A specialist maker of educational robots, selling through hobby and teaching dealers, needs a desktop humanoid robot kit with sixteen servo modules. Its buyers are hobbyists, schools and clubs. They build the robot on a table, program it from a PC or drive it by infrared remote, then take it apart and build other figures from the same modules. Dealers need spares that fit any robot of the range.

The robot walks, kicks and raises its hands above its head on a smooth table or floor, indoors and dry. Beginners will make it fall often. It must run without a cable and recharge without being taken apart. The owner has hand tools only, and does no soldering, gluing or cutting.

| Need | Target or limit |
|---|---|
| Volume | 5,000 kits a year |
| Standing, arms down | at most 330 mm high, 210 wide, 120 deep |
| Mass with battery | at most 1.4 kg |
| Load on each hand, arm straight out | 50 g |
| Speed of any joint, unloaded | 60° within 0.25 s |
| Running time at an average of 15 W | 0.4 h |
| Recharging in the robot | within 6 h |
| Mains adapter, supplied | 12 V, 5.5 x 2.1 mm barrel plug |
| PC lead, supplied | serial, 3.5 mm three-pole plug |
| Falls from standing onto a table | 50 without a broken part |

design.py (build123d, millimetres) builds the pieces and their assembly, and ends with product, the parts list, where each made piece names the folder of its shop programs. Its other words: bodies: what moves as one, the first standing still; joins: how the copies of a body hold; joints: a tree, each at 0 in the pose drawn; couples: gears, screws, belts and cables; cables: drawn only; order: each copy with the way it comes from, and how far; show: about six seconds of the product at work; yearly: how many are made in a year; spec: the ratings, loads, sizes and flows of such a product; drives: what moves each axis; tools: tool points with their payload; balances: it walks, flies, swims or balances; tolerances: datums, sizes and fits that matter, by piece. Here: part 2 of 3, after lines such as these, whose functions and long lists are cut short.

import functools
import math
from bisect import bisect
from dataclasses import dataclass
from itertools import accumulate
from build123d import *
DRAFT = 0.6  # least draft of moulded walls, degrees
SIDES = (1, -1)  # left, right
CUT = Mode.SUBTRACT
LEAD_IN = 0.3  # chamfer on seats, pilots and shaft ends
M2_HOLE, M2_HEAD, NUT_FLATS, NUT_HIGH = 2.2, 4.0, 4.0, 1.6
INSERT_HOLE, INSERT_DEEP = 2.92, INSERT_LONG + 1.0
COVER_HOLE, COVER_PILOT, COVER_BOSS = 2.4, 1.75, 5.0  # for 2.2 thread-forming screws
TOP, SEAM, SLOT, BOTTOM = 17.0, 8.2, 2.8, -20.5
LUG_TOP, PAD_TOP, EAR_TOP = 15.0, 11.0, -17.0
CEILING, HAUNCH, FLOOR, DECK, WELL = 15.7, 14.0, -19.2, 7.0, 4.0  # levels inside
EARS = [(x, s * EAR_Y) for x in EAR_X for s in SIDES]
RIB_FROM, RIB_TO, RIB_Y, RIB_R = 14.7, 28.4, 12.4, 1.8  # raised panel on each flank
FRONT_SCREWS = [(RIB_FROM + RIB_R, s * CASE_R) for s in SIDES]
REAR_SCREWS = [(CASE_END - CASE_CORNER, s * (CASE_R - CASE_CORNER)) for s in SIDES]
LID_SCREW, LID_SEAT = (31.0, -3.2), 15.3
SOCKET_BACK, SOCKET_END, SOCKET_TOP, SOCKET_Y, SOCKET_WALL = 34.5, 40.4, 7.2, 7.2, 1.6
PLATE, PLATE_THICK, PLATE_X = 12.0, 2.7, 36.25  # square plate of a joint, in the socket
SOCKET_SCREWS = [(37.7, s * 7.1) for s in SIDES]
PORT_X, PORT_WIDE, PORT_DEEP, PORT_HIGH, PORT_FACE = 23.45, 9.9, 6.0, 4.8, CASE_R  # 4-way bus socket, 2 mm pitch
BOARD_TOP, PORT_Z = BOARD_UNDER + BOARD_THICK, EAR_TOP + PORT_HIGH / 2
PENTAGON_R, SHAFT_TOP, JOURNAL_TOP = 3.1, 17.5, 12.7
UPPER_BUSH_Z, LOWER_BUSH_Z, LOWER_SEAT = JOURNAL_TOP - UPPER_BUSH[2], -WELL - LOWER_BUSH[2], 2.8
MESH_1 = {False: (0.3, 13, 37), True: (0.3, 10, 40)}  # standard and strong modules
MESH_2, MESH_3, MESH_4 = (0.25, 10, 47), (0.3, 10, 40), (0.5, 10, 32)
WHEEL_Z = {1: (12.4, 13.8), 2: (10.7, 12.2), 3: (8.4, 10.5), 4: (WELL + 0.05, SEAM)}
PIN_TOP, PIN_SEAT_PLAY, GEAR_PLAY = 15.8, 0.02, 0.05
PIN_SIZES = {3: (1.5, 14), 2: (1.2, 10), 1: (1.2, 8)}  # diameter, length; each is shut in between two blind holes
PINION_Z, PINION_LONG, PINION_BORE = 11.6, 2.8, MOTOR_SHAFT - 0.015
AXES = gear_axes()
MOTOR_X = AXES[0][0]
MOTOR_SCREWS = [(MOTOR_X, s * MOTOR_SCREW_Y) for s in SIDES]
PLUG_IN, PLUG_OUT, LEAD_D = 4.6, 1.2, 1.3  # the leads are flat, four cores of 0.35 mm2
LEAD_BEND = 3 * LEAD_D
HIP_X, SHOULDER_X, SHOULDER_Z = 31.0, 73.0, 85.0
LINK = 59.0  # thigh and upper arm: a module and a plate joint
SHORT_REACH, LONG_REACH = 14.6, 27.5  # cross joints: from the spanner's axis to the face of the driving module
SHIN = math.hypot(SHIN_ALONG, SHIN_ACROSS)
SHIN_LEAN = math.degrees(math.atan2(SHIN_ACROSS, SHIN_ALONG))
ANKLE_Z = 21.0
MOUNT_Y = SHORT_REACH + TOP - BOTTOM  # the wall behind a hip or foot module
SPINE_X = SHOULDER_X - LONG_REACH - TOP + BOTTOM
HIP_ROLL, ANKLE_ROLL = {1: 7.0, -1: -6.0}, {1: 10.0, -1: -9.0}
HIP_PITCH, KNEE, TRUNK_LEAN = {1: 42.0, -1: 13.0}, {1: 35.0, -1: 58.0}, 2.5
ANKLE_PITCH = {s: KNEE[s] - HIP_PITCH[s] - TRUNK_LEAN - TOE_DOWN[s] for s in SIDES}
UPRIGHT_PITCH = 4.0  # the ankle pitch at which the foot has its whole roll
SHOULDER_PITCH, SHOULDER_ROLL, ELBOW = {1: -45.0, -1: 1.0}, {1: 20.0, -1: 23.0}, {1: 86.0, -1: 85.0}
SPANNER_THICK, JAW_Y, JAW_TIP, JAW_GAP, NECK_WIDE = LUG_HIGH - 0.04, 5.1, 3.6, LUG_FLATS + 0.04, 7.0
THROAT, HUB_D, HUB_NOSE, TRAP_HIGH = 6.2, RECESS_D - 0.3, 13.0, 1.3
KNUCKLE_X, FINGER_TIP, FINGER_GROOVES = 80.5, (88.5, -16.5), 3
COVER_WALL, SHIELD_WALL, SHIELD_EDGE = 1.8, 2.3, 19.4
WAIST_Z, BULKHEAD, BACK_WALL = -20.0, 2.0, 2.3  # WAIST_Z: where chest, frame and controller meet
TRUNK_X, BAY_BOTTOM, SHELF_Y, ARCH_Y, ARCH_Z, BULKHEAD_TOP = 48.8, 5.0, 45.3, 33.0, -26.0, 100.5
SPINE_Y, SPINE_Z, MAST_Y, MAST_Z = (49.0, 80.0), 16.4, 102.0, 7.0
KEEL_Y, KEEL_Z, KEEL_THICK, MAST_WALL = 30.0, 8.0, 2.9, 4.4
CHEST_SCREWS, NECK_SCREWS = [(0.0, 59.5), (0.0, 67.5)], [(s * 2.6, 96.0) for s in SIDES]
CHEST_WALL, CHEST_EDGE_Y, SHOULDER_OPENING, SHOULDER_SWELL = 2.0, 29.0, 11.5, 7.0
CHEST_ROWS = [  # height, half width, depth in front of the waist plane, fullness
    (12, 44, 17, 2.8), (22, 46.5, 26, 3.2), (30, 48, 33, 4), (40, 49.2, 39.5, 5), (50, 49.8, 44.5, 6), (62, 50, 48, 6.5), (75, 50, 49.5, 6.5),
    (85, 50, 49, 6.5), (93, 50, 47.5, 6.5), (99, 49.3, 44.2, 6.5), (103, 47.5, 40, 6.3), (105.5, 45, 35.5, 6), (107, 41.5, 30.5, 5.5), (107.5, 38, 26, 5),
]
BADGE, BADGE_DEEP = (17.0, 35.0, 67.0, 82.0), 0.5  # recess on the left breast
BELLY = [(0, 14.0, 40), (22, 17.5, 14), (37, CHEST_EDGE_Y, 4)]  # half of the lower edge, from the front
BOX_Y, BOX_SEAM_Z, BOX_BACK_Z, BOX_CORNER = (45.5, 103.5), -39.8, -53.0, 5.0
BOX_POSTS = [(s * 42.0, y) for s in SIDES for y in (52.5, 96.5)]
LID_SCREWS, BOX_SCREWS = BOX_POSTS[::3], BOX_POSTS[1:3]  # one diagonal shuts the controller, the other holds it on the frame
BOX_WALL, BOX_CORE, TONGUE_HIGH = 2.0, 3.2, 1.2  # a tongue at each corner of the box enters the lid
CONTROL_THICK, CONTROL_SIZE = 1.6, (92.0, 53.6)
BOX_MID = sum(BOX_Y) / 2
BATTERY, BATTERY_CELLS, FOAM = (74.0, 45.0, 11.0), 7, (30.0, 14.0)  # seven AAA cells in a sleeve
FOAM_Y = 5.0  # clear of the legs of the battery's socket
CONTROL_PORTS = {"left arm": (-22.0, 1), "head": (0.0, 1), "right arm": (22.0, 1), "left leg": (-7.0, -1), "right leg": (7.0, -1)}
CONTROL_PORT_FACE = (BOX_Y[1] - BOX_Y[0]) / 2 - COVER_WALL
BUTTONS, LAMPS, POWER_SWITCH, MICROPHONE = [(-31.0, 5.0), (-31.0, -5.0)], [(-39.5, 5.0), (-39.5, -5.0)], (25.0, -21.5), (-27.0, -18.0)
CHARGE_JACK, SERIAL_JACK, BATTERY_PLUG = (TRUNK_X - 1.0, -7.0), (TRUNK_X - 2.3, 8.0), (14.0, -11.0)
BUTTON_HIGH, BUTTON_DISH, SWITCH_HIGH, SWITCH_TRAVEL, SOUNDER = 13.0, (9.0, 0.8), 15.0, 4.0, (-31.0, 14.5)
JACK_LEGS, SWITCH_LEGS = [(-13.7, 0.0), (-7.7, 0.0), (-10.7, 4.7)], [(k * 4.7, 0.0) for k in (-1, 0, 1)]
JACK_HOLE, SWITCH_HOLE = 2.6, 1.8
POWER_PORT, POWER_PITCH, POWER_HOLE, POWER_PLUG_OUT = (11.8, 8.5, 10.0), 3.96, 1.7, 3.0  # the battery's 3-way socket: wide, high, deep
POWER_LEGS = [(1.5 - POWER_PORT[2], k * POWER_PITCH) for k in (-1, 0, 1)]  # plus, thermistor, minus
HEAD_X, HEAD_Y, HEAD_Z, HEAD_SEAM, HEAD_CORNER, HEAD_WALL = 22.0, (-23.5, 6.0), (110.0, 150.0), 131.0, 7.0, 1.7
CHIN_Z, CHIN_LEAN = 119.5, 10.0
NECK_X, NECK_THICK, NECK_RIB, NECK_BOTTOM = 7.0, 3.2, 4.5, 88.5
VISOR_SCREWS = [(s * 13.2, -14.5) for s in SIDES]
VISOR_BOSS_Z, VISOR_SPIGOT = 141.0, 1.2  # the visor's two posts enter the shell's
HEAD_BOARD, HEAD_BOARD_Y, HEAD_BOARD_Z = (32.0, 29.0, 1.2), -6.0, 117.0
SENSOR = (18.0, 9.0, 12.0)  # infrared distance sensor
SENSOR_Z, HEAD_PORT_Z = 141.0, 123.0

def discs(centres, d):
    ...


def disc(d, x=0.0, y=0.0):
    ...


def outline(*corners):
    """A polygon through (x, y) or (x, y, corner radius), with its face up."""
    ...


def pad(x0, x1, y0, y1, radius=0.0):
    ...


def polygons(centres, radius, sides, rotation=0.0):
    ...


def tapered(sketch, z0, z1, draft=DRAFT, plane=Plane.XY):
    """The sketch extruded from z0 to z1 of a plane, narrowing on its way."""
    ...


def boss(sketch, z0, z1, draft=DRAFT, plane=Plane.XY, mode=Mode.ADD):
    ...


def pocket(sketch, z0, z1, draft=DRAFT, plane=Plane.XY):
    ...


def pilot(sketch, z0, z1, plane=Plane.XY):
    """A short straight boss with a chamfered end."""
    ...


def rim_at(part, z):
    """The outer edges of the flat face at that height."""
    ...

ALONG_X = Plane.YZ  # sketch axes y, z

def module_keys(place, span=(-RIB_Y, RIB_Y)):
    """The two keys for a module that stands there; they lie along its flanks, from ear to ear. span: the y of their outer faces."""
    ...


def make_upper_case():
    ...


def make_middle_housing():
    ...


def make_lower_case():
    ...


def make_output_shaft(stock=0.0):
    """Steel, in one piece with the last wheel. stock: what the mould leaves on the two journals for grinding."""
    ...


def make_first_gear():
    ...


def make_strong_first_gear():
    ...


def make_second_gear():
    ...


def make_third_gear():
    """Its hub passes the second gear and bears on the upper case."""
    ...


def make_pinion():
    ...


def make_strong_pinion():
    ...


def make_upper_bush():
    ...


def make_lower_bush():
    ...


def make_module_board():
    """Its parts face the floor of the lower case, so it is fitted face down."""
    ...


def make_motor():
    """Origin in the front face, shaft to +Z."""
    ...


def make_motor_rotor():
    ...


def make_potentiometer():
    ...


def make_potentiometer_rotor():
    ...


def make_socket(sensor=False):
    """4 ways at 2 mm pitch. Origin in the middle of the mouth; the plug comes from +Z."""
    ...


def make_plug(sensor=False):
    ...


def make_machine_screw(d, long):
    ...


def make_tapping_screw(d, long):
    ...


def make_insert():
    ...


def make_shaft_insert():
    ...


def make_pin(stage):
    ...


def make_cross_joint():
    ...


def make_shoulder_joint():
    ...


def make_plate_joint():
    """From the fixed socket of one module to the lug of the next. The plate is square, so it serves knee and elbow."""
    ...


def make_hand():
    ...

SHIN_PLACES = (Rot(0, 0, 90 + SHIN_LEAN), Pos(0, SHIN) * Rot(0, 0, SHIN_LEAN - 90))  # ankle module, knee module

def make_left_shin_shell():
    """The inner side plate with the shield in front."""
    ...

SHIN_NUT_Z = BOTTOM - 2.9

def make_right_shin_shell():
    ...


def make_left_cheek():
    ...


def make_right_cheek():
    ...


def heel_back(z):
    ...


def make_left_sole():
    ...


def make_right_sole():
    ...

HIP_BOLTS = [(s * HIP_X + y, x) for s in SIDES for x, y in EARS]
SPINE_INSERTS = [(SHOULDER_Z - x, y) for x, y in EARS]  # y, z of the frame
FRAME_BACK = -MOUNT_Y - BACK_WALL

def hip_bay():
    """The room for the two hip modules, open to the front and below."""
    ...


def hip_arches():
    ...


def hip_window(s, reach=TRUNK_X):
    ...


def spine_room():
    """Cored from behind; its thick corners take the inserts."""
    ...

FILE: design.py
def make_frame():
    front, lean = WAIST_Z + BULKHEAD, 0.5
    with BuildPart() as frame:
        boss(pad(-TRUNK_X, TRUNK_X, BAY_BOTTOM, SHELF_Y, 1), WAIST_Z, FRAME_BACK)
        fillet(rim_at(frame, FRAME_BACK), 0.6)
        add(hip_bay() + hip_arches() + hip_window(1) + hip_window(-1), mode=CUT)
        pocket(discs(HIP_BOLTS, M2_HOLE), -MOUNT_Y, FRAME_BACK, 0)
        # bulkhead, spine and mast
        boss(pad(3.5 - TRUNK_X, TRUNK_X - 3.5, SHELF_Y - 2, BULKHEAD_TOP, 3), WAIST_Z, front, 0)
        boss(outline((SPINE_Y[0], WAIST_Z), (SPINE_Y[0] + lean, SPINE_Z), (SPINE_Y[1] - lean, SPINE_Z), (SPINE_Y[1], MAST_Z), (MAST_Y - lean, MAST_Z), (MAST_Y, WAIST_Z)), -SPINE_X, SPINE_X, 0, ALONG_X)
        with BuildPart() as keel:  # carries the spine down between the hip modules
            boss(pad(-KEEL_THICK / 2, KEEL_THICK / 2, KEEL_Y, SPINE_Y[0] + 1.4), -MOUNT_Y, KEEL_Z)
            pocket(pad(SHELF_Y - 1, SPINE_Y[1], -MOUNT_Y, WAIST_Z), -SPINE_X, SPINE_X, 0, ALONG_X)
            pocket(outline((KEEL_Y, front), (SPINE_Y[0], KEEL_Z), (KEEL_Y, KEEL_Z)), -SPINE_X, SPINE_X, 0, ALONG_X)
        add(spine_room(), mode=CUT)
        for s in SIDES:
            pocket(discs(SPINE_INSERTS, INSERT_HOLE), s * SPINE_X, s * (SPINE_X - INSERT_DEEP), 0, ALONG_X)
            module_keys(Pos(s * HIP_X, 0, -SHORT_REACH - TOP) * Rot(0, 0, 90))
            module_keys(Plane((s * (SPINE_X - BOTTOM), SHOULDER_Z, 0), x_dir=(0, -1, 0), z_dir=(s, 0, 0)).location, (-s * RIB_Y, -s * (WAIST_Z + 1)))
        pilot(discs(LID_SCREWS, BOX_CORE - 0.1), WAIST_Z, WAIST_Z - 2)  # they enter the controller box
        boss(discs(BOX_SCREWS, COVER_BOSS + 1), front, front + 2.5, 0)
        pocket(discs(BOX_SCREWS, INSERT_HOLE), WAIST_Z, front + 2.5, 0)
        pocket(discs(NECK_SCREWS, COVER_PILOT), MAST_Z, MAST_Z - MAST_WALL, 0)
        pocket(discs(CHEST_SCREWS, COVER_HOLE), SPINE_Z, SPINE_Z - 2, 0)
        for s in SIDES:  # notches for the legs' plugs
            pocket(pad(s * 1.9, s * 13.5, SHELF_Y - 6, SHELF_Y + 2, 1), FRAME_BACK, BOX_SEAM_Z + 3)
    return frame.part


def chest_section(y, half, depth, fullness):
    """The chest's outline at a height: a superellipse whose sides lean in for draft, closed behind the waist plane."""
    back, lean = WAIST_Z - 3, math.tan(math.radians(1.2)) * depth
    turns = [k * math.pi / 400 for k in range(401)]
    rise = [abs(math.sin(t)) ** (2 / fullness) if 0 < k < 400 else 0 for k, t in enumerate(turns)]
    fine = [Vector((half - lean * r) * math.copysign(abs(math.cos(t)) ** (2 / fullness), math.cos(t)), 0, (depth + 3) * r) for t, r in zip(turns, rise)]
    run = [0, *accumulate((b - a).length for a, b in zip(fine, fine[1:]))]
    spots = [(bisect(run, s := run[-1] * k / 20) - 1, s) for k in range(1, 20)]
    points = [fine[0], *(fine[i] + (fine[i + 1] - fine[i]) * ((s - run[i]) / (run[i + 1] - run[i])) for i, s in spots), fine[-1]]
    ways = [Vector(-lean, 0, way * depth).normalized() * (run[-1] / 20) for way in (1, -1)]
    curve = Edge.make_spline(points, ways, parameters=list(range(21)), scale=False)
    return Wire([curve, Edge.make_line(points[-1], points[0])]).moved(Pos(0, y, back) * Rot(0.8, 0, 0))


def evenly(rows, count=26):
    """Rows at even steps, on curves that pass through the given ones and never overshoot them."""
    steps = [math.hypot(b[0] - a[0], max(abs(b[1] - a[1]), abs(b[2] - a[2]))) for a, b in zip(rows, rows[1:])]
    rates = [[(v - u) / h for u, v in zip(a, b)] for a, b, h in zip(rows, rows[1:], steps)]
    slopes = [rates[0], *([2 * p * q / (p + q) if p * q > 0 else 0 for p, q in zip(a, b)] for a, b in zip(rates, rates[1:])), rates[-1]]
    out = []
    for i in range(count):
        s, k = i * sum(steps) / (count - 1), 0
        while k < len(steps) - 1 and s > steps[k]:
            s, k = s - steps[k], k + 1
        t, h = s / steps[k], steps[k]
        out.append([(1 + 2 * t) * (1 - t) ** 2 * a + t * (1 - t) ** 2 * h * p + t * t * (3 - 2 * t) * b + t * t * (t - 1) * h * q for a, b, p, q in zip(rows[k], rows[k + 1], slopes[k], slopes[k + 1])])
    return out


@functools.cache
def chest_body(wall=0.0):
    """The chest as one solid, or the room inside a wall."""
    top, rows = CHEST_ROWS[-1][0], []
    for y, half, depth, fullness in CHEST_ROWS:
        crown = max(0.0, (y - SHOULDER_Z) / (top - SHOULDER_Z))
        rows.append((y - wall * crown, half - wall * (1 - crown / 2), depth - wall * (1.15 if y < 55 else 1 - crown / 2), fullness))
    return Solid.make_loft([chest_section(*row) for row in evenly(rows)])


def shoulder_arch(radius):
    """Round about the shoulder axis and open to the back."""
    flare, back = 1.0, WAIST_Z - 4
    with BuildSketch() as sketch:
        add(disc(2 * radius, SHOULDER_Z, 0))
        add(outline(*((SHOULDER_Z + s * w, z) for s, w, z in ((1, radius - 0.02, 0), (1, radius + flare, back), (-1, radius + flare, back), (-1, radius - 0.02, 0)))))
    return sketch.sketch


def chest_notches():
    """Openings for the shoulders, the hip modules, the neck and the arms' leads; all run out at the waist plane."""
    back, top, far = WAIST_Z - 4, CHEST_ROWS[-1][0], TRUNK_X + 5
    hips = outline((0, back), (0, -13.5), (ARCH_Y, -13.5, 4), (ARCH_Y + 1, back))
    half = [(NECK_X + 0.5, MAST_Z + NECK_THICK + NECK_RIB + 0.8, 1), (NECK_X + 1, -12, 1), (17, -12, 2), (17.5, back)]
    neck = outline(*half, *((-p[0], *p[1:]) for p in half[::-1]))
    sides = [solid for s in SIDES for shape in (shoulder_arch(SHOULDER_OPENING), hips) for solid in tapered(shape, s * 35, s * far, 0, ALONG_X)]
    return sides + tapered(neck, -top - 2, -top + 5, 0, Plane.XZ)


def below_chest():
    """All that lies under the chest's lower edge."""
    far = TRUNK_X + 9
    half = [*BELLY[1:], (far, CHEST_EDGE_Y), (far, 0)]
    return tapered(outline(BELLY[0], *half, *((-p[0], *p[1:]) for p in half[::-1])), 40, WAIST_Z - 4, 1)


def make_chest_cover():
    side = max(row[1] for row in CHEST_ROWS)
    with BuildPart() as collars:
        for s in SIDES:  # the chest swells to a narrow rim round each shoulder
            with BuildSketch(ALONG_X.offset(s * (side - 4.5))):
                add(shoulder_arch(SHOULDER_OPENING + SHOULDER_SWELL))
            with BuildSketch(ALONG_X.offset(s * (side + 2))):
                add(shoulder_arch(SHOULDER_OPENING + 1.2))
            loft()
        boss(pad(-side - 1.8, side + 1.8, 0, 120), WAIST_Z - 4, 30, 1, mode=Mode.INTERSECT)
    with BuildPart() as posts:
        boss(discs(CHEST_SCREWS, COVER_BOSS + 0.2), 31, SPINE_Z)
        add(chest_body(CHEST_WALL / 2), mode=Mode.INTERSECT)
    with BuildPart() as recess:
        boss(pad(*BADGE, 0.8), 31, 25, 0)
        add(chest_body(BADGE_DEEP), mode=CUT)
    with BuildPart() as chest:
        add(chest_body())
        add(recess.part, mode=CUT)
        add(collars.part)
        add(chest_body(CHEST_WALL), mode=CUT)
        pocket(pad(-70, 70, 0, 120), WAIST_Z, WAIST_Z - 10, 0)
        add(below_chest(), mode=CUT)
        add(chest_notches(), mode=CUT)
        add(posts.part)
        pocket(discs(CHEST_SCREWS, COVER_PILOT + 0.05), SPINE_Z, SPINE_Z + 8.6)
    return chest.part



CONTROL_Z = BOX_SEAM_Z + CONTROL_THICK
CONTROL_PLACE = Pos(0, BOX_MID, CONTROL_Z) * Rot(0, 180, 0)  # the board's parts face the back
BOX_FLOOR = WAIST_Z - COVER_WALL


def from_board(*points):
    return [(-x, BOX_MID + y) for x, y in points]


def box_outline(inset=0.0):
    return outline(*((s * (TRUNK_X - inset), y, max(radius - inset, 1)) for s, y, radius in ((1, BOX_Y[0] + inset, 2.8), (1, BOX_Y[1] - inset, BOX_CORNER), (-1, BOX_Y[1] - inset, BOX_CORNER), (-1, BOX_Y[0] + inset, 2.8))))


def box_corners(inset, reach):
    """The four corners of the box's wall, from that far inside its outer face."""
    with BuildSketch() as sketch:
        add(box_outline(inset))
        add([box_outline(BOX_WALL), pad(reach - TRUNK_X, TRUNK_X - reach, 0, 2 * BOX_MID), pad(-TRUNK_X, TRUNK_X, BOX_Y[0] + reach, BOX_Y[1] - reach)], mode=CUT)
    return sketch.sketch


def make_controller_box():
    long, wide, _ = BATTERY
    with BuildPart() as box:
        boss(box_outline(), BOX_SEAM_Z, WAIST_Z)
        pocket(box_outline(BOX_WALL), BOX_SEAM_Z, BOX_FLOOR)
        boss(box_corners(BOX_WALL / 2, 9), BOX_SEAM_Z, BOX_SEAM_Z - TONGUE_HIGH, 2)
        boss(discs(BOX_POSTS, COVER_BOSS + 0.5), BOX_FLOOR, CONTROL_Z)
        pocket(discs(LID_SCREWS, COVER_PILOT), CONTROL_Z, CONTROL_Z + 7, 0)
        pocket(discs(LID_SCREWS, BOX_CORE), WAIST_Z, CONTROL_Z + 7)
        pocket(discs(BOX_SCREWS, BOX_CORE), CONTROL_Z, BOX_FLOOR - 4)
        pocket(discs(BOX_SCREWS, COVER_HOLE), BOX_FLOOR - 4, WAIST_Z, 0)
        # fences round the battery
        for s in SIDES:
            boss(pad(s * (long / 2 + 0.1), s * (long / 2 + 1.4), BOX_MID - 12, BOX_MID + 1), BOX_FLOOR, BOX_FLOOR - 8)
            boss(pad(-25, 25, BOX_MID + s * (wide / 2 + 0.1), BOX_MID + s * (wide / 2 + 1.4)), BOX_FLOOR, BOX_FLOOR - 8)
    return box.part


def lid_notches():
    """For the bus sockets and the two jacks; they run out at the seam."""
    notches = []
    for x, way in CONTROL_PORTS.values():
        y = BOX_MID + way * CONTROL_PORT_FACE
        notches += tapered(pad(-x - PORT_WIDE / 2 - 0.3, -x + PORT_WIDE / 2 + 0.3, y - 3, y + 3), BOX_SEAM_Z, BOX_SEAM_Z - PORT_HIGH - 0.2)
    for (_, y), wide, high in ((CHARGE_JACK, 9.6, 11.2), (SERIAL_JACK, 6.6, 5.3)):
        notches += tapered(pad(-TRUNK_X - 1, -TRUNK_X + 4, BOX_MID + y - wide / 2, BOX_MID + y + wide / 2), BOX_SEAM_Z, BOX_SEAM_Z - high)
    return notches


LID_INSIDE, LID_SEAT_Z = BOX_BACK_Z + COVER_WALL, BOX_SEAM_Z - 2.0


def make_controller_lid():
    x, y = from_board(POWER_SWITCH)[0]
    with BuildPart() as lid:
        boss(box_outline(), BOX_SEAM_Z, BOX_BACK_Z)
        fillet(rim_at(lid, BOX_BACK_Z), 2.4)
        pocket(box_outline(BOX_WALL), BOX_SEAM_Z, LID_INSIDE)
        pocket(box_outline(BOX_WALL / 2 - 0.05), BOX_SEAM_Z, BOX_SEAM_Z - TONGUE_HIGH - 0.2, 2)
        boss(discs(BOX_POSTS, 7.4), LID_INSIDE, BOX_SEAM_Z)
        pocket(discs(BOX_POSTS, 4.9), BOX_BACK_Z, LID_SEAT_Z)
        pocket(discs(BOX_POSTS, COVER_HOLE), LID_SEAT_Z, BOX_SEAM_Z, 0)
        add(lid_notches(), mode=CUT)
        pocket(discs(from_board(*BUTTONS), BUTTON_DISH[0]), BOX_BACK_Z, BOX_BACK_Z + BUTTON_DISH[1], 45)  # a gripping hand misses the sunken buttons
        pocket(discs(from_board(*BUTTONS), 4.3), BOX_BACK_Z, LID_INSIDE, 0)
        pocket(discs(from_board(*LAMPS, MICROPHONE, SOUNDER), 2.0), BOX_BACK_Z, LID_INSIDE, 0)
        pocket(pad(x - SWITCH_TRAVEL / 2 - 2, x + SWITCH_TRAVEL / 2 + 2, y - 2, y + 2, 0.5), BOX_BACK_Z, LID_INSIDE, 0)
    return lid.part


CONTROL_HOLES = [(-x, y - BOX_MID) for x, y in BOX_POSTS]


def control_board_outline():
    x, y = CONTROL_SIZE[0] / 2, CONTROL_SIZE[1] / 2
    with BuildSketch() as sketch:
        add(pad(-x, x, -y, y, 2.5))
        add(pad(x - 4, x + 1, -17.9, -13.1, 1), mode=CUT)  # the battery's leads come through here
    return sketch.sketch


def make_controller_board():
    with BuildPart() as board:
        extrude(control_board_outline(), CONTROL_THICK)
        pocket(discs(CONTROL_HOLES, COVER_HOLE), 0, CONTROL_THICK, 0)
        for (x0, y0), legs, d in ((CHARGE_JACK, JACK_LEGS, JACK_HOLE), (POWER_SWITCH, SWITCH_LEGS, SWITCH_HOLE), (BATTERY_PLUG, POWER_LEGS, POWER_HOLE)):
            pocket(discs([(x0 + x, y0 + y) for x, y in legs], d), 0, CONTROL_THICK, 0)
    return board.part


def make_battery():
    long, wide, thick = BATTERY
    with BuildPart() as pack:
        with BuildSketch(Plane.XZ):
            with GridLocations((long - thick) / (BATTERY_CELLS - 1), 0, BATTERY_CELLS, 1):
                Circle(thick / 2)
            Rectangle(long - thick, thick - 2.5)
        extrude(amount=wide / 2, both=True)
    return pack.part


def power_plug_outline():
    """One bevelled corner is the key."""
    y, z = POWER_PORT[0] / 2 - 0.8, POWER_PORT[1] - 0.8
    return outline((-y, 0.8), (y, 0.8), (y, z - 2), (y - 2, z), (-y, z))


def make_battery_socket():
    """3 ways at 3.96 pitch. Origin on the board under the mouth; the plug comes from +X."""
    wide, high, deep = POWER_PORT
    with BuildPart() as socket:
        boss(pad(-deep, 0, -wide / 2, wide / 2), 0, high, 0)
        pocket(power_plug_outline(), 0, 3 - deep, 0, ALONG_X)
        boss(polygons(POWER_LEGS, 0.8, 4), 0, -3.5, 0)
    return socket.part


def make_battery_plug():
    with BuildPart() as plug:
        boss(power_plug_outline(), 3 - POWER_PORT[2], POWER_PLUG_OUT, 0, ALONG_X)
    return plug.part


def make_foam_pad():
    """8 thick when free; drawn as the battery squeezes it, by a third."""
    with BuildPart() as foam:
        boss(pad(-FOAM[0] / 2, FOAM[0] / 2, -FOAM[1] / 2, FOAM[1] / 2), 0, BOX_FLOOR - BATTERY[2] - CONTROL_Z, 0)
    return foam.part


def make_button_body():
    with BuildPart() as body:
        boss(pad(-3, 3, -3, 3), 0, 3.5, 0)
        pocket(disc(3.6), 3.5, 2.0, 0)
    return body.part


def make_button():
    with BuildPart() as button:
        boss(disc(3.5), 2.25, BUTTON_HIGH, 1)
    return button.part


def make_switch_body():
    with BuildPart() as body:
        boss(pad(-6.35, 6.35, -3.45, 3.45), 0, 6.5, 0)
        pocket(pad(-SWITCH_TRAVEL / 2 - 1.5, SWITCH_TRAVEL / 2 + 1.5, -1.55, 1.55), 6.5, 3.0, 0)
        boss(Sketch([pad(x - 0.4, x + 0.4, y - 0.7, y + 0.7) for x, y in SWITCH_LEGS]), 0, -3.5, 0)
    return body.part


def make_switch_lever():
    with BuildPart() as lever:
        boss(pad(-SWITCH_TRAVEL / 2 - 1.5, -SWITCH_TRAVEL / 2 + 1.5, -1.5, 1.5), 3.05, SWITCH_HIGH, 0)
    return lever.part


def make_charge_jack():
    """For a 5.5 x 2.1 barrel plug. Origin on the board under the mouth; the plug comes from +X."""
    with BuildPart() as jack:
        boss(pad(-3.5, 0, -4.5, 4.5), 0, 11, 0)
        boss(outline((-4.5, 0), (4.5, 0), (4.5, 10.4, 4), (-4.5, 10.4, 4)), -3.5, -14.5, 0, ALONG_X)
        pocket(disc(6.4, 0, 6.5), 0, -9.5, 0, ALONG_X)
        boss(disc(2.0, 0, 6.5), -9.5, -1, 0, ALONG_X)
        for x, y in JACK_LEGS:
            boss(pad(x - 0.25, x + 0.25, y - 1.2, y + 1.2) if y == 0 else pad(x - 1.2, x + 1.2, y - 0.25, y + 0.25), 3.5, -3.5, 0)
    return jack.part


def make_serial_jack():
    """For a 3.5 stereo plug, which comes from +X."""
    with BuildPart() as jack:
        boss(pad(-12.1, 0, -3.05, 3.05), 0, 5, 0)
        boss(disc(4.8, 0, 2.5), 0, 2, 0, ALONG_X)
        pocket(disc(3.6, 0, 2.5), 2, -11.5, 0, ALONG_X)
    return jack.part


# Head


def head_outline(inset=0.0):
    return pad(inset - HEAD_X, HEAD_X - inset, HEAD_Y[0] + inset, HEAD_Y[1] - inset, HEAD_CORNER - inset)


def crown(wall=0.0):
    """The visor as one solid, or the room inside a wall."""
    with BuildPart() as solid:
        boss(head_outline(wall), HEAD_SEAM, HEAD_Z[1] - wall, 1.5)
        fillet(rim_at(solid, HEAD_Z[1] - wall), 4 - wall)
    return solid.part


def jaw(wall=0.0):
    """The lower shell likewise; it draws in towards the chin."""
    with BuildPart() as solid:
        boss(head_outline(wall), HEAD_SEAM, CHIN_Z, 1.5)
        boss(head_outline(wall + (HEAD_SEAM - CHIN_Z) * math.tan(math.radians(1.5))), CHIN_Z, HEAD_Z[0] + wall, CHIN_LEAN)
        fillet(rim_at(solid, HEAD_Z[0] + wall), 5 - wall)
    return solid.part


VISOR_SEAT_Z = VISOR_BOSS_Z - 2.0


def make_head_shell():
    wide, _, thick = HEAD_BOARD
    with BuildPart() as shell:
        add(jaw())
        add(jaw(HEAD_WALL), mode=CUT)
        # neck, screw wells, slots for the board and a hole for its lead
        boss(outline((-NECK_X, HEAD_Z[0] + 1), (0.4 - NECK_X, NECK_BOTTOM, 2), (NECK_X - 0.4, NECK_BOTTOM, 2), (NECK_X, HEAD_Z[0] + 1)), MAST_Z, MAST_Z + NECK_THICK, 0, Plane.XZ)
        for s in SIDES:
            boss(pad(s * (NECK_X - 2.1), s * (NECK_X - 0.4), NECK_BOTTOM + 2, HEAD_Z[0] + 1), MAST_Z + NECK_THICK, MAST_Z + NECK_THICK + NECK_RIB, DRAFT, Plane.XZ)
        pocket(discs(NECK_SCREWS, COVER_HOLE), MAST_Z, MAST_Z + NECK_THICK, 0, Plane.XZ)
        boss(discs(VISOR_SCREWS, 7.8), HEAD_Z[0] + 1.4, VISOR_BOSS_Z + VISOR_SPIGOT)
        pocket(discs(VISOR_SCREWS, COVER_BOSS - 0.07), VISOR_BOSS_Z + VISOR_SPIGOT, VISOR_BOSS_Z)
        pocket(discs(VISOR_SCREWS, 5.3), HEAD_Z[0], VISOR_SEAT_Z)
        pocket(discs(VISOR_SCREWS, COVER_HOLE), VISOR_SEAT_Z, VISOR_BOSS_Z, 0)
        for s in SIDES:
            rail = tapered(pad(s * (wide / 2 - 2), s * (HEAD_X + 1), HEAD_BOARD_Y - 1.7, HEAD_BOARD_Y + thick + 1.7), HEAD_Z[0], HEAD_SEAM - 4)[0]
            add(rail & jaw(HEAD_WALL / 2))
        pocket(pad(-wide / 2 - 0.2, wide / 2 + 0.2, HEAD_BOARD_Y - 0.15, HEAD_BOARD_Y + thick + 0.15), HEAD_SEAM - 4, HEAD_BOARD_Z)
        pocket(pad(-PORT_WIDE / 2 - 0.2, PORT_WIDE / 2 + 0.2, HEAD_BOARD_Y + thick, HEAD_BOARD_Y + thick + PORT_HIGH, 1), HEAD_Z[0], HEAD_Z[0] + 3, 0)
    return shell.part


def make_visor():
    wide, high, thick = HEAD_BOARD
    under = HEAD_Z[1] - HEAD_WALL
    with BuildPart() as visor:
        add(crown())
        add(crown(HEAD_WALL), mode=CUT)
        # screw posts, and ribs that hold the board down
        boss(discs(VISOR_SCREWS, COVER_BOSS), under + 0.4, VISOR_BOSS_Z)
        chamfer(rim_at(visor, VISOR_BOSS_Z), LEAD_IN)
        pocket(discs(VISOR_SCREWS, COVER_PILOT), VISOR_BOSS_Z, under, 0)
        for s in SIDES:
            boss(pad(s * 8, s * 9.2, HEAD_BOARD_Y - 2, HEAD_BOARD_Y + thick + 2), under, HEAD_BOARD_Z + high, 0)
    return visor.part


def head_board_outline():
    wide, high, _ = HEAD_BOARD
    return pad(-wide / 2, wide / 2, 0, high, 1)


def make_head_board():
    with BuildPart() as board:
        extrude(head_board_outline(), HEAD_BOARD[2])
    return board.part


def make_distance_sensor():
    wide, high, deep = SENSOR
    with BuildPart() as sensor:
        boss(pad(-wide / 2, wide / 2, -high / 2, high / 2, 0.8), 0, deep - 1.5, 0)
        boss(discs([(s * wide / 4, 0) for s in SIDES], high - 2.5), deep - 1.5, deep, 10)
    return sensor.part


# Where every copy stands, what it moves with, and how it goes in

X, Y, Z = Vector(1, 0, 0), Vector(0, 1, 0), Vector(0, 0, 1)
STALL, NO_LOAD = {False: 0.78, True: 1.08}, {False: 400, True: 315}  # N m and degrees a second, standard and strong
places, bodies = {}, {"trunk": []}
joins, joints, couples, drives, tools, cables = [], [], [], [], [], []


def put(piece, place, body):
    places.setdefault(piece, []).append(place)
    bodies.setdefault(body, []).append(name := f"{piece}-{len(places[piece])}")
    return name


def spot(place, *point):
    return [round(v, 4) for v in (place * Pos(*point)).position]


def heading(place, way):
    return [round(v, 6) for v in (place * Pos(way)).position - place.position]


def frame_at(origin, x_dir, z_dir):
    return Plane(origin, x_dir=x_dir, z_dir=z_dir).location


def step(copies, place=None, way=Z, travel=20):
    copies = [copies] if isinstance(copies, str) else list(copies)
    return {"put": copies} if place is None else {"put": copies, "from": heading(place, way), "travel": travel}


def group(name, *steps):
    return {"group": name, "steps": list(steps)}


def hinge(name, on, moves, place, axis, limits=None, pose=0.0):
    joints.append({"name": name, "type": "hinge", "on": on, "moves": moves, "at": spot(place, 0, 0, 0), "axis": heading(place, axis)})
    if limits:
        joints[-1]["range"] = [round(end - pose, 1) for end in limits]


def meshed(wheel_angle, stage, mesh):
    """The angle of the pinion that is in mesh with the wheel of that stage."""
    (x0, y0), (x1, y1), (_, pinion, wheel) = AXES[stage], AXES[stage - 1], mesh
    line = math.degrees(math.atan2(y1 - y0, x1 - x0))
    return line + 180 + 180 / pinion - (wheel_angle - line) * wheel / pinion


def way_on(body, place, *rows):
    """A lead's points on a body; each row is a point and the direction there."""
    return [[body, spot(place, *row[:3]), heading(place, Vector(row[3:]).normalized())] for row in rows]


@dataclass
class Module:
    """A servo module as placed; build is the group that puts it together."""

    name: str
    place: Location
    body: str
    build: dict

    def fitted(self, place, way, travel):
        return [self.build, step(f"@{self.build['group']}", place, way, travel)]

    def past(self, side, *rows):
        """A lead's way along that flank."""
        return way_on(self.body, self.place, *((x, side * y, z, dx, side * dy, dz) for x, y, z, dx, dy, dz in rows))

    def port(self, side, way):
        return self.past(side, (PORT_X, PORT_FACE + PLUG_OUT, PORT_Z, 0, way, 0))

    def tight_port(self, side, way, toward=-1):
        """The same where a wall or a neighbour is near: the lead turns at once along the flank, to the round end or the other."""
        turn = self.past(side, (PORT_X + toward * LEAD_BEND, PORT_FACE + PLUG_OUT + LEAD_BEND, PORT_Z, toward * way, 0, 0))
        return (self.port(side, way) + turn)[::way]


def servo(name, place, body, shaft_body, shaft_way, plugs, strong=False):
    """Places one module on the hinge of that name. shaft_way: where the shaft's own X points."""
    axis = next(j for j in joints if j["name"] == name)
    angle = math.degrees(math.atan2(*(Vector(shaft_way).dot(Vector(heading(place, w))) for w in (Y, X))))
    turning = round(Vector(axis["axis"]).dot(Vector(heading(place, Z)))) * (1 if shaft_body == axis["moves"] else -1)
    turned = place * Rot(0, 0, angle)
    housing, lower, upper = (put(piece, place, body) for piece in ("Middle housing", "Lower case", "Upper case"))
    bushes = [put(piece, place * Pos(0, 0, z), body) for piece, z in (("Lower bush", LOWER_BUSH_Z), ("Upper bush", UPPER_BUSH_Z))]
    shaft, insert = put("Output shaft", turned, shaft_body), put("Shaft insert", turned * Pos(0, 0, SHAFT_TOP), shaft_body)
    pins = [put(f"{nth} gear pin", place * Pos(*AXES[stage], PIN_TOP - PIN_SIZES[stage][1]), body) for stage, nth in ((3, "Third"), (2, "Second"), (1, "First"))]

    # the train, from the output back to the motor
    train, leader = [shaft], name
    pieces = ("Third gear", "Second gear", "Strong first gear" if strong else "First gear", "Strong pinion" if strong else "Pinion")
    for stage, piece, mesh, part in zip((3, 2, 1, 0), pieces, (MESH_4, MESH_3, MESH_2, MESH_1[strong]), ("gear 3", "gear 2", "gear 1", "rotor")):
        angle, spinner = meshed(angle, stage + 1, mesh), f"{name} {part}"
        pivot = place * Pos(*AXES[stage], 0) * Rot(0, 0, angle % 360)
        train.append(put(piece, pivot * Pos(0, 0, 0 if stage else PINION_Z), spinner))
        hinge(spinner, body, spinner, pivot * Pos(0, 0, WHEEL_Z[max(stage, 1)][0]), Z)
        couples.append({"follows": spinner, "drive": leader, "ratio": -turning * mesh[2] / mesh[1], "between": [train[-1], train[-2]]})
        leader, turning = spinner, 1
    motor, rotor = put("Motor", place * Pos(MOTOR_X, 0, DECK), body), put("Motor rotor", pivot * Pos(0, 0, DECK), spinner)
    motor_screws = [put("Motor screw", place * Pos(*p, SEAM), body) for p in MOTOR_SCREWS]
    drives.append({"joint": name, "by": [motor, rotor], "rated": round(STALL[strong] / 2.5, 2), "peak": STALL[strong], "speed": NO_LOAD[strong], "brake": False})

    board = put("Module board", place * Pos(0, 0, BOARD_TOP) * Rot(180, 0, 0), body)
    sensor = [put("Potentiometer", place * Pos(0, 0, BOARD_TOP), body), put("Potentiometer rotor", turned * Pos(0, 0, BOARD_TOP), shaft_body)]
    mouths = {s: place * frame_at((PORT_X, s * PORT_FACE, PORT_Z), X * s, Y * s) for s in SIDES}
    sockets = {s: put("Bus socket", mouths[s], body) for s in SIDES}
    plugged = {s: put("Bus plug", mouths[s], body) for s in plugs}
    screws = [put("Front case screw", place * Pos(*p, LUG_TOP), body) for p in FRONT_SCREWS]
    screws += [put("Rear case screw", place * Pos(*p, PAD_TOP), body) for p in REAR_SCREWS]
    screws.append(put("Deck screw", place * Pos(*LID_SCREW, LID_SEAT), body))

    joins.extend([a, b, "press"] for a, b in ((bushes[0], housing), (bushes[1], upper), (insert, shaft), (train[-1], rotor), *((plugged[s], sockets[s]) for s in plugs)))
    joins.extend([part, board, "solder"] for part in (sensor[0], motor, *sockets.values()))
    build = group(
        f"{name} module",
        step(housing), step(bushes[0], place, -Z, 12), step(pins, place, Z, 16),
        group(f"{name} motor", step([motor, rotor]), step(train[-1], place, Z, 6)), step(f"@{name} motor", place, -Z, 28), step(motor_screws, place, Z, 14),
        group(f"{name} shaft", step(shaft), step(insert, place, Z, 6)), step(f"@{name} shaft", place, Z, 30), *(step(gear, place, Z, 16) for gear in train[1:4]),
        group(f"{name} board", step(board), step(sensor, place, Z, 5), step(sockets.values(), place, -Z, 5)), step(f"@{name} board", place, -Z, 8),
        step(lower, place, -Z, 24),
        group(f"{name} top", step(upper), step(bushes[1], place, -Z, 8)), step(f"@{name} top", place, Z, 12), step(screws, place, Z, 20),
        *(step(plugged[s], mouths[s], Z, 8) for s in plugs),
    )
    return Module(name, place, body, build)


def bolts_of(module, piece="Mounting bolt", seat=LUG_TOP):
    return [put(piece, module.place * Pos(*ear, seat), module.body) for ear in EARS]


def nuts_of(module, face, turn=0.0):
    """face: the module's z on which each nut bears, by the ear's y."""
    return [put("Nut", module.place * Pos(x, y, face(y) - NUT_HIGH) * Rot(0, 0, turn), module.body) for x, y in EARS]


def retained(module, copy):
    """Steps that slide a plate into the module's socket and shut it in with two screws and nuts."""
    screws = [put("Socket screw", module.place * Pos(*p, SOCKET_TOP), module.body) for p in SOCKET_SCREWS]
    nuts = [put("Nut", module.place * Pos(*p, -PLATE / 2 - NUT_HIGH) * Rot(0, 0, 30), module.body) for p in SOCKET_SCREWS]
    return [step(copy, module.place, -Z, 36), step(nuts, module.place, -Z, 20), step(screws, module.place, Z, 28)]

def spanner_joint(piece, place, body):
    """A joint with its nut; returns the joint and the steps for the nut and for the cross screw."""
    joint = put(piece, place, body)
    nut = put("Nut", place * frame_at((0, -JAW_Y, 0), Z, -Y), body)
    screw = put("Cross screw", place * frame_at((0, JAW_Y, 0), X, Y), body)
    return joint, step(nut, place, -Y, 4), step(screw, place, Y, 30)


def crossing(piece, screw_piece, place, body):
    """A cross joint; returns the steps that fix it to its driving shaft, and the step for its cross screw."""
    joint, nut, cross_screw = spanner_joint(piece, place, body)
    screw = put(screw_piece, place * frame_at((-THROAT, 0, 0), Y, X), body)
    return [step(joint, place, X, 8), step(screw, place, X, 38), nut], cross_screw


def leg_frames(trunk, s):
    """Hip joint, thigh, shin (origin at the ankle), ankle joint and foot."""
    hip = trunk * Pos(s * HIP_X, 0, 0) * Rot(0, -s * HIP_ROLL[s], 0)
    thigh = hip * Rot(-HIP_PITCH[s], 0, 0)
    shin = thigh * Pos(0, 0, -LINK) * Rot(KNEE[s], 0, 0) * Pos(0, 0, -SHIN)
    ankle = shin * Rot(-ANKLE_PITCH[s], 0, 0)
    return hip, thigh, shin, ankle, ankle * Rot(0, s * ANKLE_ROLL[s], 0) * Pos(0, 0, -ANKLE_Z)


TRUNK = leg_frames(Location(), -1)[-1].inverse()  # the right sole stands on the origin
FRONT = TRUNK * Rot(90, 0, 0)  # frame, chest and controller
SIDE_NAMES = {1: "left", -1: "right"}
modules = {}


def leg(s):
    """Places a leg; returns the steps that mount its hip module, and those that build and hang the rest."""
    side = SIDE_NAMES[s]
    hip, thigh, shin, ankle, foot = leg_frames(TRUNK, s)
    link = {n: f"{side} {n}" for n in ("hip", "thigh", "shin", "ankle", "foot")}
    hinge(f"{side} hip roll", "trunk", link["hip"], hip, Y * -s, (-10, 60), HIP_ROLL[s])
    hinge(f"{side} hip pitch", link["hip"], link["thigh"], hip, -X, (-19, 90), HIP_PITCH[s])
    hinge(f"{side} knee", link["thigh"], link["shin"], thigh * Pos(0, 0, -LINK), X, (-SHIN_LEAN, 120 - SHIN_LEAN), KNEE[s])
    hinge(f"{side} ankle pitch", link["shin"], link["ankle"], ankle, -X, (-24, 59), ANKLE_PITCH[s])
    joints[-1]["after"] = {f"{side} ankle roll": -ANKLE_ROLL[s]}
    hinge(f"{side} ankle roll", link["ankle"], link["foot"], ankle, Y * s, (-25, 25), ANKLE_ROLL[s])
    joints[-1]["after"] = {f"{side} ankle pitch": UPRIGHT_PITCH - ANKLE_PITCH[s]}

    hip_joint, knee_joint, ankle_joint = hip * frame_at((0, 0, 0), -Y, -X), thigh * frame_at((0, 0, -LINK), -Z, -X), ankle * frame_at((0, 0, 0), -Y, X)
    covers = shin * frame_at((0, 0, 0), Y, X)
    ankle_place, knee_place = (covers * p * Rot(0 if s > 0 else 180, 0, 0) for p in SHIN_PLACES)
    hip_roll = servo(f"{side} hip roll", TRUNK * frame_at((s * HIP_X, SHORT_REACH + TOP, 0), Z, -Y), "trunk", link["hip"], heading(hip_joint, Y), SIDES, strong=True)
    hip_pitch = servo(f"{side} hip pitch", thigh * frame_at((0, 0, 0), -Z, X * s), link["thigh"], link["hip"], heading(hip_joint, X), SIDES, strong=True)
    knee = servo(f"{side} knee", knee_place, link["shin"], link["thigh"], heading(knee_joint, X), SIDES, strong=True)
    ankle_pitch = servo(f"{side} ankle pitch", ankle_place, link["shin"], link["ankle"], heading(ankle_joint, X), [-s])
    ankle_roll = servo(f"{side} ankle roll", foot * frame_at((0, SHORT_REACH + TOP, ANKLE_Z), X * s, -Y), link["foot"], link["ankle"], heading(ankle_joint, Y), SIDES)
    modules.update({m.name: m for m in (hip_roll, hip_pitch, knee, ankle_pitch, ankle_roll)})

    hip_steps, hip_screw = crossing("Cross joint", "Hub screw", hip_joint, link["hip"])
    ankle_steps, ankle_screw = crossing("Cross joint", "Hub screw", ankle_joint, link["ankle"])
    knee_piece, knee_nut, knee_screw = spanner_joint("Plate joint", knee_joint, link["thigh"])
    shell, cheek = (put(f"{side.title()} {n}", covers, link["shin"]) for n in ("shin shell", "cheek"))
    shin_bolts = [bolt for m in (ankle_pitch, knee) for bolt in bolts_of(m, "Shin bolt", TOP + COVER_WALL)]
    shin_nuts = [nut for m in (ankle_pitch, knee) for nut in nuts_of(m, lambda y: SHIN_NUT_Z, s * 50)]
    sole = put(f"{side.title()} sole", foot, link["foot"])
    heel_nuts = nuts_of(ankle_roll, lambda y: BOTTOM + MOUNT_Y - heel_back(ANKLE_Z + s * y - 1))
    mount = [*hip_roll.fitted(TRUNK, -Y, 45), step(bolts_of(hip_roll), TRUNK, -Y, 45), step(nuts_of(hip_roll, lambda y: BOTTOM - BACK_WALL), TRUNK, Y, 6), *hip_steps]
    build = group(
        f"{side} leg",
        step(shell), *ankle_pitch.fitted(shin, X * s, 45), *knee.fitted(shin, X * s, 45), step(cheek, shin, X * s, 8), step(shin_nuts[:4], shin, X * -s, 6), step(shin_nuts[4:], shin, X * -s, 6), step(shin_bolts, shin, X * s, 48),
        group(link["foot"], step(sole), *ankle_roll.fitted(foot, -Y, 110), step(bolts_of(ankle_roll), foot, -Y, 45), step(heel_nuts, foot, Y, 6), *ankle_steps),
        step(f"@{link['foot']}", ankle, Y, 100), ankle_screw,
        group(link["thigh"], *hip_pitch.fitted(None, Z, 0), *retained(hip_pitch, knee_piece), knee_nut), step(f"@{link['thigh']}", thigh, Z, 30), knee_screw,
    )
    return mount, [build, step(f"@{side} leg", hip, -Y, 90), hip_screw]


def arm(s):
    """Places an arm; returns the steps that mount its shoulder module, and those that build and hang the rest."""
    side = SIDE_NAMES[s]
    shoulder = TRUNK * Pos(s * SHOULDER_X, 0, SHOULDER_Z) * Rot(-SHOULDER_PITCH[s], 0, 0)
    upper = shoulder * Rot(0, -s * SHOULDER_ROLL[s], 0)
    fore = upper * Pos(0, 0, -LINK) * Rot(-ELBOW[s], 0, 0)
    link = {n: f"{side} {n}" for n in ("shoulder", "upper arm", "forearm")}
    hinge(f"{side} shoulder pitch", "trunk", link["shoulder"], shoulder * Pos(-s * LONG_REACH, 0, 0), -X, (-130, 130), SHOULDER_PITCH[s])
    hinge(f"{side} shoulder roll", link["shoulder"], link["upper arm"], shoulder, Y * -s, (-10, 150), SHOULDER_ROLL[s])
    hinge(f"{side} elbow", link["upper arm"], link["forearm"], fore, -X, (-90, 90), ELBOW[s])

    shoulder_joint, elbow_joint = shoulder * frame_at((0, 0, 0), X * s, Y * -s), upper * frame_at((0, 0, -LINK), -Z, X)
    pitch = servo(f"{side} shoulder pitch", TRUNK * frame_at((s * (SPINE_X - BOTTOM), 0, SHOULDER_Z), -Z, X * s), "trunk", link["shoulder"], heading(shoulder_joint, -Y), SIDES)
    roll = servo(f"{side} shoulder roll", upper * frame_at((0, 0, 0), -Z, -Y), link["upper arm"], link["shoulder"], heading(shoulder_joint, X), SIDES)
    elbow = servo(f"{side} elbow", fore * frame_at((0, 0, 0), -Z, X * s), link["forearm"], link["upper arm"], heading(elbow_joint, X), [-s])
    modules.update({m.name: m for m in (pitch, roll, elbow)})

    shoulder_steps, shoulder_screw = crossing("Shoulder joint", "Shoulder screw", shoulder_joint, link["shoulder"])
    elbow_piece, elbow_nut, elbow_screw = spanner_joint("Plate joint", elbow_joint, link["upper arm"])
    hand = put("Hand", elbow.place * Rot(90, 0, 0), link["forearm"])
    tools.append({"on": hand, "at": spot(elbow.place, KNUCKLE_X, 0, -5), "payload_kg": 0.05})
    inserts = [put("Thread insert", pitch.place * Pos(*ear, BOTTOM), "trunk") for ear in EARS]
    joins.extend([insert, frame, "press"] for insert in inserts)
    mount = [step(inserts, pitch.place, Z, 45), *pitch.fitted(pitch.place, Z, 45), step(bolts_of(pitch), pitch.place, Z, 45), *shoulder_steps]
    build = group(
        f"{side} arm",
        *roll.fitted(None, Z, 0), *retained(roll, elbow_piece), elbow_nut,
        group(link["forearm"], *elbow.fitted(None, Z, 0), *retained(elbow, hand)), step(f"@{link['forearm']}", upper, -Z, 25), elbow_screw,
    )
    return mount, [build, step(f"@{side} arm", shoulder, X * s, 40), shoulder_screw]


def cover_screws(piece, place, points, z, way):
    return [put(piece, place * frame_at((*p, z), X, way), "trunk") for p in points]


HEAD_MOUTH = TRUNK * frame_at((0, HEAD_BOARD_Y + HEAD_BOARD[2] + PORT_HIGH / 2, HEAD_PORT_Z), X, -Z)


def head():
    shell, visor = put("Head shell", TRUNK, "trunk"), put("Visor", TRUNK, "trunk")
    board = put("Head board", TRUNK * frame_at((0, HEAD_BOARD_Y + HEAD_BOARD[2], HEAD_BOARD_Z), X, -Y), "trunk")
    sensor = put("Distance sensor", TRUNK * frame_at((0, HEAD_BOARD_Y, SENSOR_Z), X, -Y), "trunk")
    socket, plug = (put(piece, HEAD_MOUTH, "trunk") for piece in ("Sensor socket", "Sensor plug"))
    joins.extend([[sensor, board, "solder"], [socket, board, "solder"], [plug, socket, "press"]])
    build = group(
        "head",
        step(shell), group("head sensors", step(board), step(sensor, TRUNK, -Y, 5), step(socket, TRUNK, Y, 5), step(plug, TRUNK, -Z, 8)), step("@head sensors", TRUNK, Z, 30), step(visor, TRUNK, Z, 30),
        step(cover_screws("Cover screw", TRUNK, VISOR_SCREWS, VISOR_SEAT_Z, -Z), TRUNK, -Z, 60),
    )
    return [build, step("@head", TRUNK, -Y, 30), step(cover_screws("Long cover screw", FRONT, NECK_SCREWS, MAST_Z + NECK_THICK, Z), FRONT, Z, 25)]


def chest():
    return [step(put("Chest cover", FRONT, "trunk"), FRONT, Z, 90), step(cover_screws("Cover screw", FRONT, CHEST_SCREWS, SPINE_Z - 2, -Z), FRONT, -Z, 80)]


CONTROL = FRONT * CONTROL_PLACE
CONTROL_TOP = CONTROL * Pos(0, 0, CONTROL_THICK)
CONTROL_MOUTHS = {name: CONTROL_TOP * frame_at((x, way * CONTROL_PORT_FACE, PORT_HIGH / 2), X * -way, Y * way) for name, (x, way) in CONTROL_PORTS.items()}
BATTERY_MOUTH = CONTROL_TOP * Pos(*BATTERY_PLUG)


def controller():
    box, lid, board = put("Controller box", FRONT, "trunk"), put("Controller lid", FRONT, "trunk"), put("Controller board", CONTROL, "trunk")
    battery = put("Battery", FRONT * Pos(0, BOX_MID, BOX_FLOOR - BATTERY[2] / 2), "trunk")
    foam = put("Foam pad", FRONT * Pos(0, BOX_MID + FOAM_Y, CONTROL_Z), "trunk")
    mouths = [*CONTROL_MOUTHS.values(), BATTERY_MOUTH]
    kinds = [*("Sensor" if name == "head" else "Bus" for name in CONTROL_MOUTHS), "Battery"]
    sockets, plugs = ([put(f"{kind} {half}", mouth, "trunk") for kind, mouth in zip(kinds, mouths)] for half in ("socket", "plug"))
    jacks = [put(piece, CONTROL_TOP * Pos(*p), "trunk") for piece, p in (("Charging jack", CHARGE_JACK), ("Serial jack", SERIAL_JACK))]
    controls = [("Power switch", "power switch", POWER_SWITCH, X, SWITCH_TRAVEL), *(("Button", f"button {k}", p, -Z, 0.25) for k, p in enumerate(BUTTONS, 1))]
    units = []
    for piece, name, point, way, travel in controls:
        place = CONTROL_TOP * Pos(*point)
        units.append([put(f"{piece} body", place, "trunk"), put(piece, place, name)])
        joints.append({"name": name, "type": "slide", "on": "trunk", "moves": name, "at": spot(place, 0, 0, 4), "axis": heading(place, way), "range": [0, travel]})
    joins.extend([part, board, "solder"] for part in (*sockets, *jacks, *(unit[0] for unit in units)))
    joins.extend([*([plug, socket, "press"] for plug, socket in zip(plugs, sockets)), [foam, board, "glue"]])
    inserts = cover_screws("Thread insert", FRONT, BOX_SCREWS, WAIST_Z, -Z)
    joins.extend([insert, frame, "press"] for insert in inserts)
    build = group(
        "controller",
        step(box), step(battery, CONTROL, Z, 35),
        group("control board", step(board), step(sockets + jacks, CONTROL, Z, 14), *(step(unit, CONTROL, Z, 16) for unit in units), step(foam, CONTROL, -Z, 10), step(plugs[-1], BATTERY_MOUTH, X, 7.2)),
        step("@control board", CONTROL, Z, 25), step(lid, CONTROL, Z, 20), step(cover_screws("Long cover screw", FRONT, LID_SCREWS, LID_SEAT_Z, -Z), CONTROL, Z, 25),
    )
    return [
        step(inserts, CONTROL, Z, 40), build, step("@controller", CONTROL, Z, 40), step(cover_screws("Controller screw", FRONT, BOX_SCREWS, LID_SEAT_Z, -Z), CONTROL, Z, 40),
        *(step(plug, mouth, Z, 50) for plug, mouth in zip(plugs, CONTROL_MOUTHS.values())),
    ]


frame = put("Frame", FRONT, "trunk")
(left_hip, left_leg), (right_hip, right_leg), (left_shoulder, left_arm), (right_shoulder, right_arm) = leg(1), leg(-1), arm(1), arm(-1)
order = [step(frame), *left_hip, *right_hip, *left_leg, *right_leg, *left_shoulder, *right_shoulder, *head(), *chest(), *controller(), *left_arm, *right_arm]


# Leads. They run outside the modules, with a loop at each joint that leaves about 15 of slack at the end of its range.
# The knee's loop lies behind the shield and the shoulder's inside the chest
# Each goes from plug to plug. The ankle pitch module's front socket faces the shield, so the leg's chain ends there, after the foot

OUT, IN = 1, -1
HIP_LOOP, ANKLE_LOOP, FOOT_LOOP = {1: 24.0, -1: 43.0}, {1: 36.0, -1: 14.0}, {1: 38.0, -1: 24.0}


def lead(*parts, colour="black"):
    cables.append({"d": LEAD_D, "finish": f"{colour} rubber", "through": [point for part in parts for point in part]})


def at_plug(mouth, way):
    return way_on("trunk", mouth, (0, 0, PLUG_OUT, 0, 0, way))


def on_trunk(s, *rows):
    return way_on("trunk", TRUNK, *((s * x, y, z, s * dx, dy, dz) for x, y, z, dx, dy, dz in rows))


def leg_leads(s):
    side = SIDE_NAMES[s]
    hip, thigh, knee, ankle, foot = (modules[f"{side} {n}"] for n in ("hip roll", "hip pitch", "knee", "ankle pitch", "ankle roll"))
    lead(at_plug(CONTROL_MOUTHS[f"{side} leg"], OUT), hip.past(-s, (39.5, -17.5, -11.5, 0, 1, -0.1), (39.5, 8, PORT_Z, 0, 1, 0), (33, 14.5, PORT_Z, -1, 0.1, 0)), hip.tight_port(-s, IN, 1))
    lead(hip.port(s, OUT), hip.past(s, (16, 18.5, -13, -1, 0, 0.1), (-HIP_LOOP[s], 19, -6, -1, 0, HIP_LOOP[s] / 30)), thigh.past(s, (27, 24, PORT_Z - 2, -0.5, -1, 0.2)), thigh.port(s, IN))
    lead(
        thigh.port(-s, OUT), thigh.past(-s, (29, 19, PORT_Z + 1, 1, 0.1, 0.4), (41, 15, -2, 1, -0.3, 0.5)),
        knee.past(-s, (-3, 15, 10, 1, 0.4, 0), (5, 16.5, -2, 0.1, 0, -1), (13, 16.5, PORT_Z, 1, 0, 0)), knee.tight_port(-s, IN),
    )
    lead(
        knee.tight_port(s, OUT, 1), knee.past(s, (42, 9, PORT_Z, 1, -0.9, 0)),
        foot.past(s, (-ANKLE_LOOP[s], 10, -8, 0, 0.6, -1), (0, 15, PORT_Z, 1, 0.1, 0)), foot.tight_port(s, IN),
    )
    lead(
        foot.tight_port(-s, OUT), foot.past(-s, (0, 14.5, PORT_Z + 1, -1, -0.2, 0.2), (-FOOT_LOOP[s], 3, 4, -0.1, -0.4, 1)),
        ankle.past(-s, (9, 17, PORT_Z, 1, -0.4, 0)), ankle.tight_port(-s, IN),
    )


def arm_leads(s):
    side = SIDE_NAMES[s]
    shoulder, upper, fore = (modules[f"{side} {n}"] for n in ("shoulder pitch", "shoulder roll", "elbow"))
    lead(at_plug(CONTROL_MOUTHS[f"{side} arm"], OUT), on_trunk(s, (21, 36.5, 108.5, -0.3, -1, 0), (16, 22, 110.5, -0.3, -1, 0), (14, 16, 104, 0, 0, -1)), shoulder.past(s, (19.0, 17.3, PORT_Z, 1, 0, 0)), shoulder.port(s, IN))
    lead(
        shoulder.port(-s, OUT), shoulder.past(-s, (30, 18.5, -11, 1, 0.2, 0.9), (30, 18, 2, -1, 0, 0.7), (9, 16, 7.5, -1, -0.3, 0.5), (3, 13, 13.5, -0.5, -0.5, 1), (-3, 7.5, 22, -0.7, -0.6, 1)),
        upper.past(s, (-9.5, 10.5, -3, 0.7, 0.8, -0.3), (17.5, 18.5, PORT_Z + 1.5, 1, 0, -0.4)), upper.port(s, IN),
    )
    lead(upper.port(-s, OUT), upper.past(-s, (29.5, 19, PORT_Z + 1, 1, 0.2, 0.3), (52, 25, -24, 1, 0, 0.3)), fore.past(-s, (6, -2, BOTTOM - 1.8, 1, 0.5, 0), (19, 12.5, BOTTOM - 4.3, 0.5, 1, 0), (22.5, 18, PORT_Z - 5.2, 0.4, 0, 1)), fore.port(-s, IN))


for s in SIDES:
    leg_leads(s)
    arm_leads(s)
lead(at_plug(CONTROL_MOUTHS["head"], OUT), on_trunk(1, (0, 35, 111.5, 0, -1, 0), (0, 12, 106, 0, -1, -0.1), (0, 3, 106, 0, -1, 0.15), (0, -2.4, 112, 0, 0, 1)), at_plug(HEAD_MOUTH, IN))
for k, colour in zip((-1, 0, 1), ("red", "white", "black")):  # the battery's plus, thermistor and minus
    y, z = k * 1.4 - 15.5, BOX_SEAM_Z - BOX_FLOOR + BATTERY[2] / 2
    way = way_on("trunk", CONTROL_TOP, (BATTERY[0] / 2, y, z, 1, 0, 0), (44, y, -2, 0, 0, 1), (37, y, 5, -1, 0.1, 0))
    lead(way, way_on("trunk", BATTERY_MOUTH, (POWER_PLUG_OUT, k * POWER_PITCH, POWER_PORT[1] / 2, IN, 0, 0)), colour=colour)



LEG_AXES, ARM_AXES = ("hip roll", "hip pitch", "knee", "ankle pitch", "ankle roll"), ("shoulder pitch", "shoulder roll", "elbow")
AS_DRAWN = {s: [angles[s] for angles in (HIP_ROLL, HIP_PITCH, KNEE, ANKLE_PITCH, ANKLE_ROLL, SHOULDER_PITCH, SHOULDER_ROLL, ELBOW)] for s in SIDES}
POSES = {
    "reach": (0.45, (-9, 18, 63, 43, -16, 0, 35, 80), (8, 42, 37, -9, 14, -30, 20, 75)),
    "draw back": (0.4, (-6, 32, 68, 34, -17, -10, 60, 60), (9, 51, 91, 36, 10, 20, 20, 60)),
    "kick": (0.35, (-9, 21, 61, 37, -17, 25, 70, 30), (14, 69, 43, -7, 15, -30, 25, 30)),
    "sway": (0.55, (-8, 22, 66, 41, -14, 25, 35, 70), (10, 2, 48, 43, 9, -10, 15, 70)),
    "lift": (0.35, (-5, 30, 68, 36, -17, 10, 40, 70), (6, 45, 91, 40, 11, 10, 15, 70)),
    "land": (0.35, (-9, 29, 73, 43, -14, -10, 35, 70), (8, 43, 68, 23, 12, 25, 15, 70)),
}
GAIT = [(-1, ("reach", "draw back", "kick", "lift", "land")), (1, ("sway", "lift", "land")), (-1, ("sway", "lift", "reach"))]
CHEER = [((45, 60, 40), (60, 60, 40)), ((120, 35, 70), (120, 35, -20)), ((120, 35, -20), (120, 35, 70)), ((30, 90, 30), (50, 90, 30))]
BEAT = 0.4


def move(side, seconds, near, far):
    turns = {f"{SIDE_NAMES[s]} {axis}": angle - drawn for s, angles in ((side, near), (-side, far)) for axis, angle, drawn in zip(LEG_AXES + ARM_AXES, angles, AS_DRAWN[s])}
    return {"move": turns, "seconds": seconds}


show = [move(side, *POSES[name]) for side, names in GAIT for name in names]
show += [move(1, BEAT, *((*AS_DRAWN[s][:len(LEG_AXES)], *angles) for s, angles in zip(SIDES, arms))) for arms in CHEER]
show.append(move(1, BEAT, AS_DRAWN[1], AS_DRAWN[-1]))


def copies(piece, shape):
    return [place * shape for place in places[piece]]


if __name__ == "__main__":
    assembly = Compound(children=[
        *copies("Middle housing", make_middle_housing()),  # Middle housing
        *copies("Lower case", make_lower_case()),  # Lower case
        *copies("Upper case", make_upper_case()),  # Upper case
        *copies("Output shaft", make_output_shaft()),  # Output shaft
        *copies("Third gear", make_third_gear()),  # Third gear
        *copies("Second gear", make_second_gear()),  # Second gear
        *copies("First gear", make_first_gear()),  # First gear
        *copies("Strong first gear", make_strong_first_gear()),  # Strong first gear
        *copies("Pinion", make_pinion()),  # Pinion
        *copies("Strong pinion", make_strong_pinion()),  # Strong pinion
        *copies("Lower bush", make_lower_bush()),  # Lower bush
        *copies("Upper bush", make_upper_bush()),  # Upper bush
        *copies("Module board", make_module_board()),  # Module board
        *copies("Cross joint", make_cross_joint()),  # Cross joint
        *copies("Shoulder joint", make_shoulder_joint()),  # Shoulder joint
        *copies("Plate joint", make_plate_joint()),  # Plate joint
        *copies("Hand", make_hand()),  # Hand
        *copies("Left shin shell", make_left_shin_shell()),  # Left shin shell
        *copies("Right shin shell", make_right_shin_shell()),  # Right shin shell
        *copies("Left cheek", make_left_cheek()),  # Left cheek
        *copies("Right cheek", make_right_cheek()),  # Right cheek
        *copies("Left sole", make_left_sole()),  # Left sole
        *copies("Right sole", make_right_sole()),  # Right sole
        *copies("Frame", make_frame()),  # Frame
        *copies("Chest cover", make_chest_cover()),  # Chest cover
        *copies("Head shell", make_head_shell()),  # Head shell
        *copies("Visor", make_visor()),  # Visor
        *copies("Head board", make_head_board()),  # Head board
        *copies("Controller box", make_controller_box()),  # Controller box
        *copies("Controller lid", make_controller_lid()),  # Controller lid
        *copies("Controller board", make_controller_board()),  # Controller board
        *copies("Motor", make_motor()),  # Motor
        *copies("Motor rotor", make_motor_rotor()),  # Motor rotor
        *copies("Potentiometer", make_potentiometer()),  # Potentiometer
        *copies("Potentiometer rotor", make_potentiometer_rotor()),  # Potentiometer rotor
        *copies("Bus socket", make_socket()),  # Bus socket
        *copies("Bus plug", make_plug()),  # Bus plug
        *copies("Sensor socket", make_socket(sensor=True)),  # Sensor socket
        *copies("Sensor plug", make_plug(sensor=True)),  # Sensor plug
        *copies("Battery socket", make_battery_socket()),  # Battery socket
        *copies("Battery plug", make_battery_plug()),  # Battery plug
        *copies("Third gear pin", make_pin(3)),  # Third gear pin
        *copies("Second gear pin", make_pin(2)),  # Second gear pin
        *copies("First gear pin", make_pin(1)),  # First gear pin
        *copies("Thread insert", make_insert()),  # Thread insert
        *copies("Shaft insert", make_shaft_insert()),  # Shaft insert
        *copies("Motor screw", make_machine_screw(1.6, 3)),  # Motor screw
        *copies("Front case screw", make_tapping_screw(1.6, 16)),  # Front case screw
        *copies("Rear case screw", make_tapping_screw(1.6, 12)),  # Rear case screw
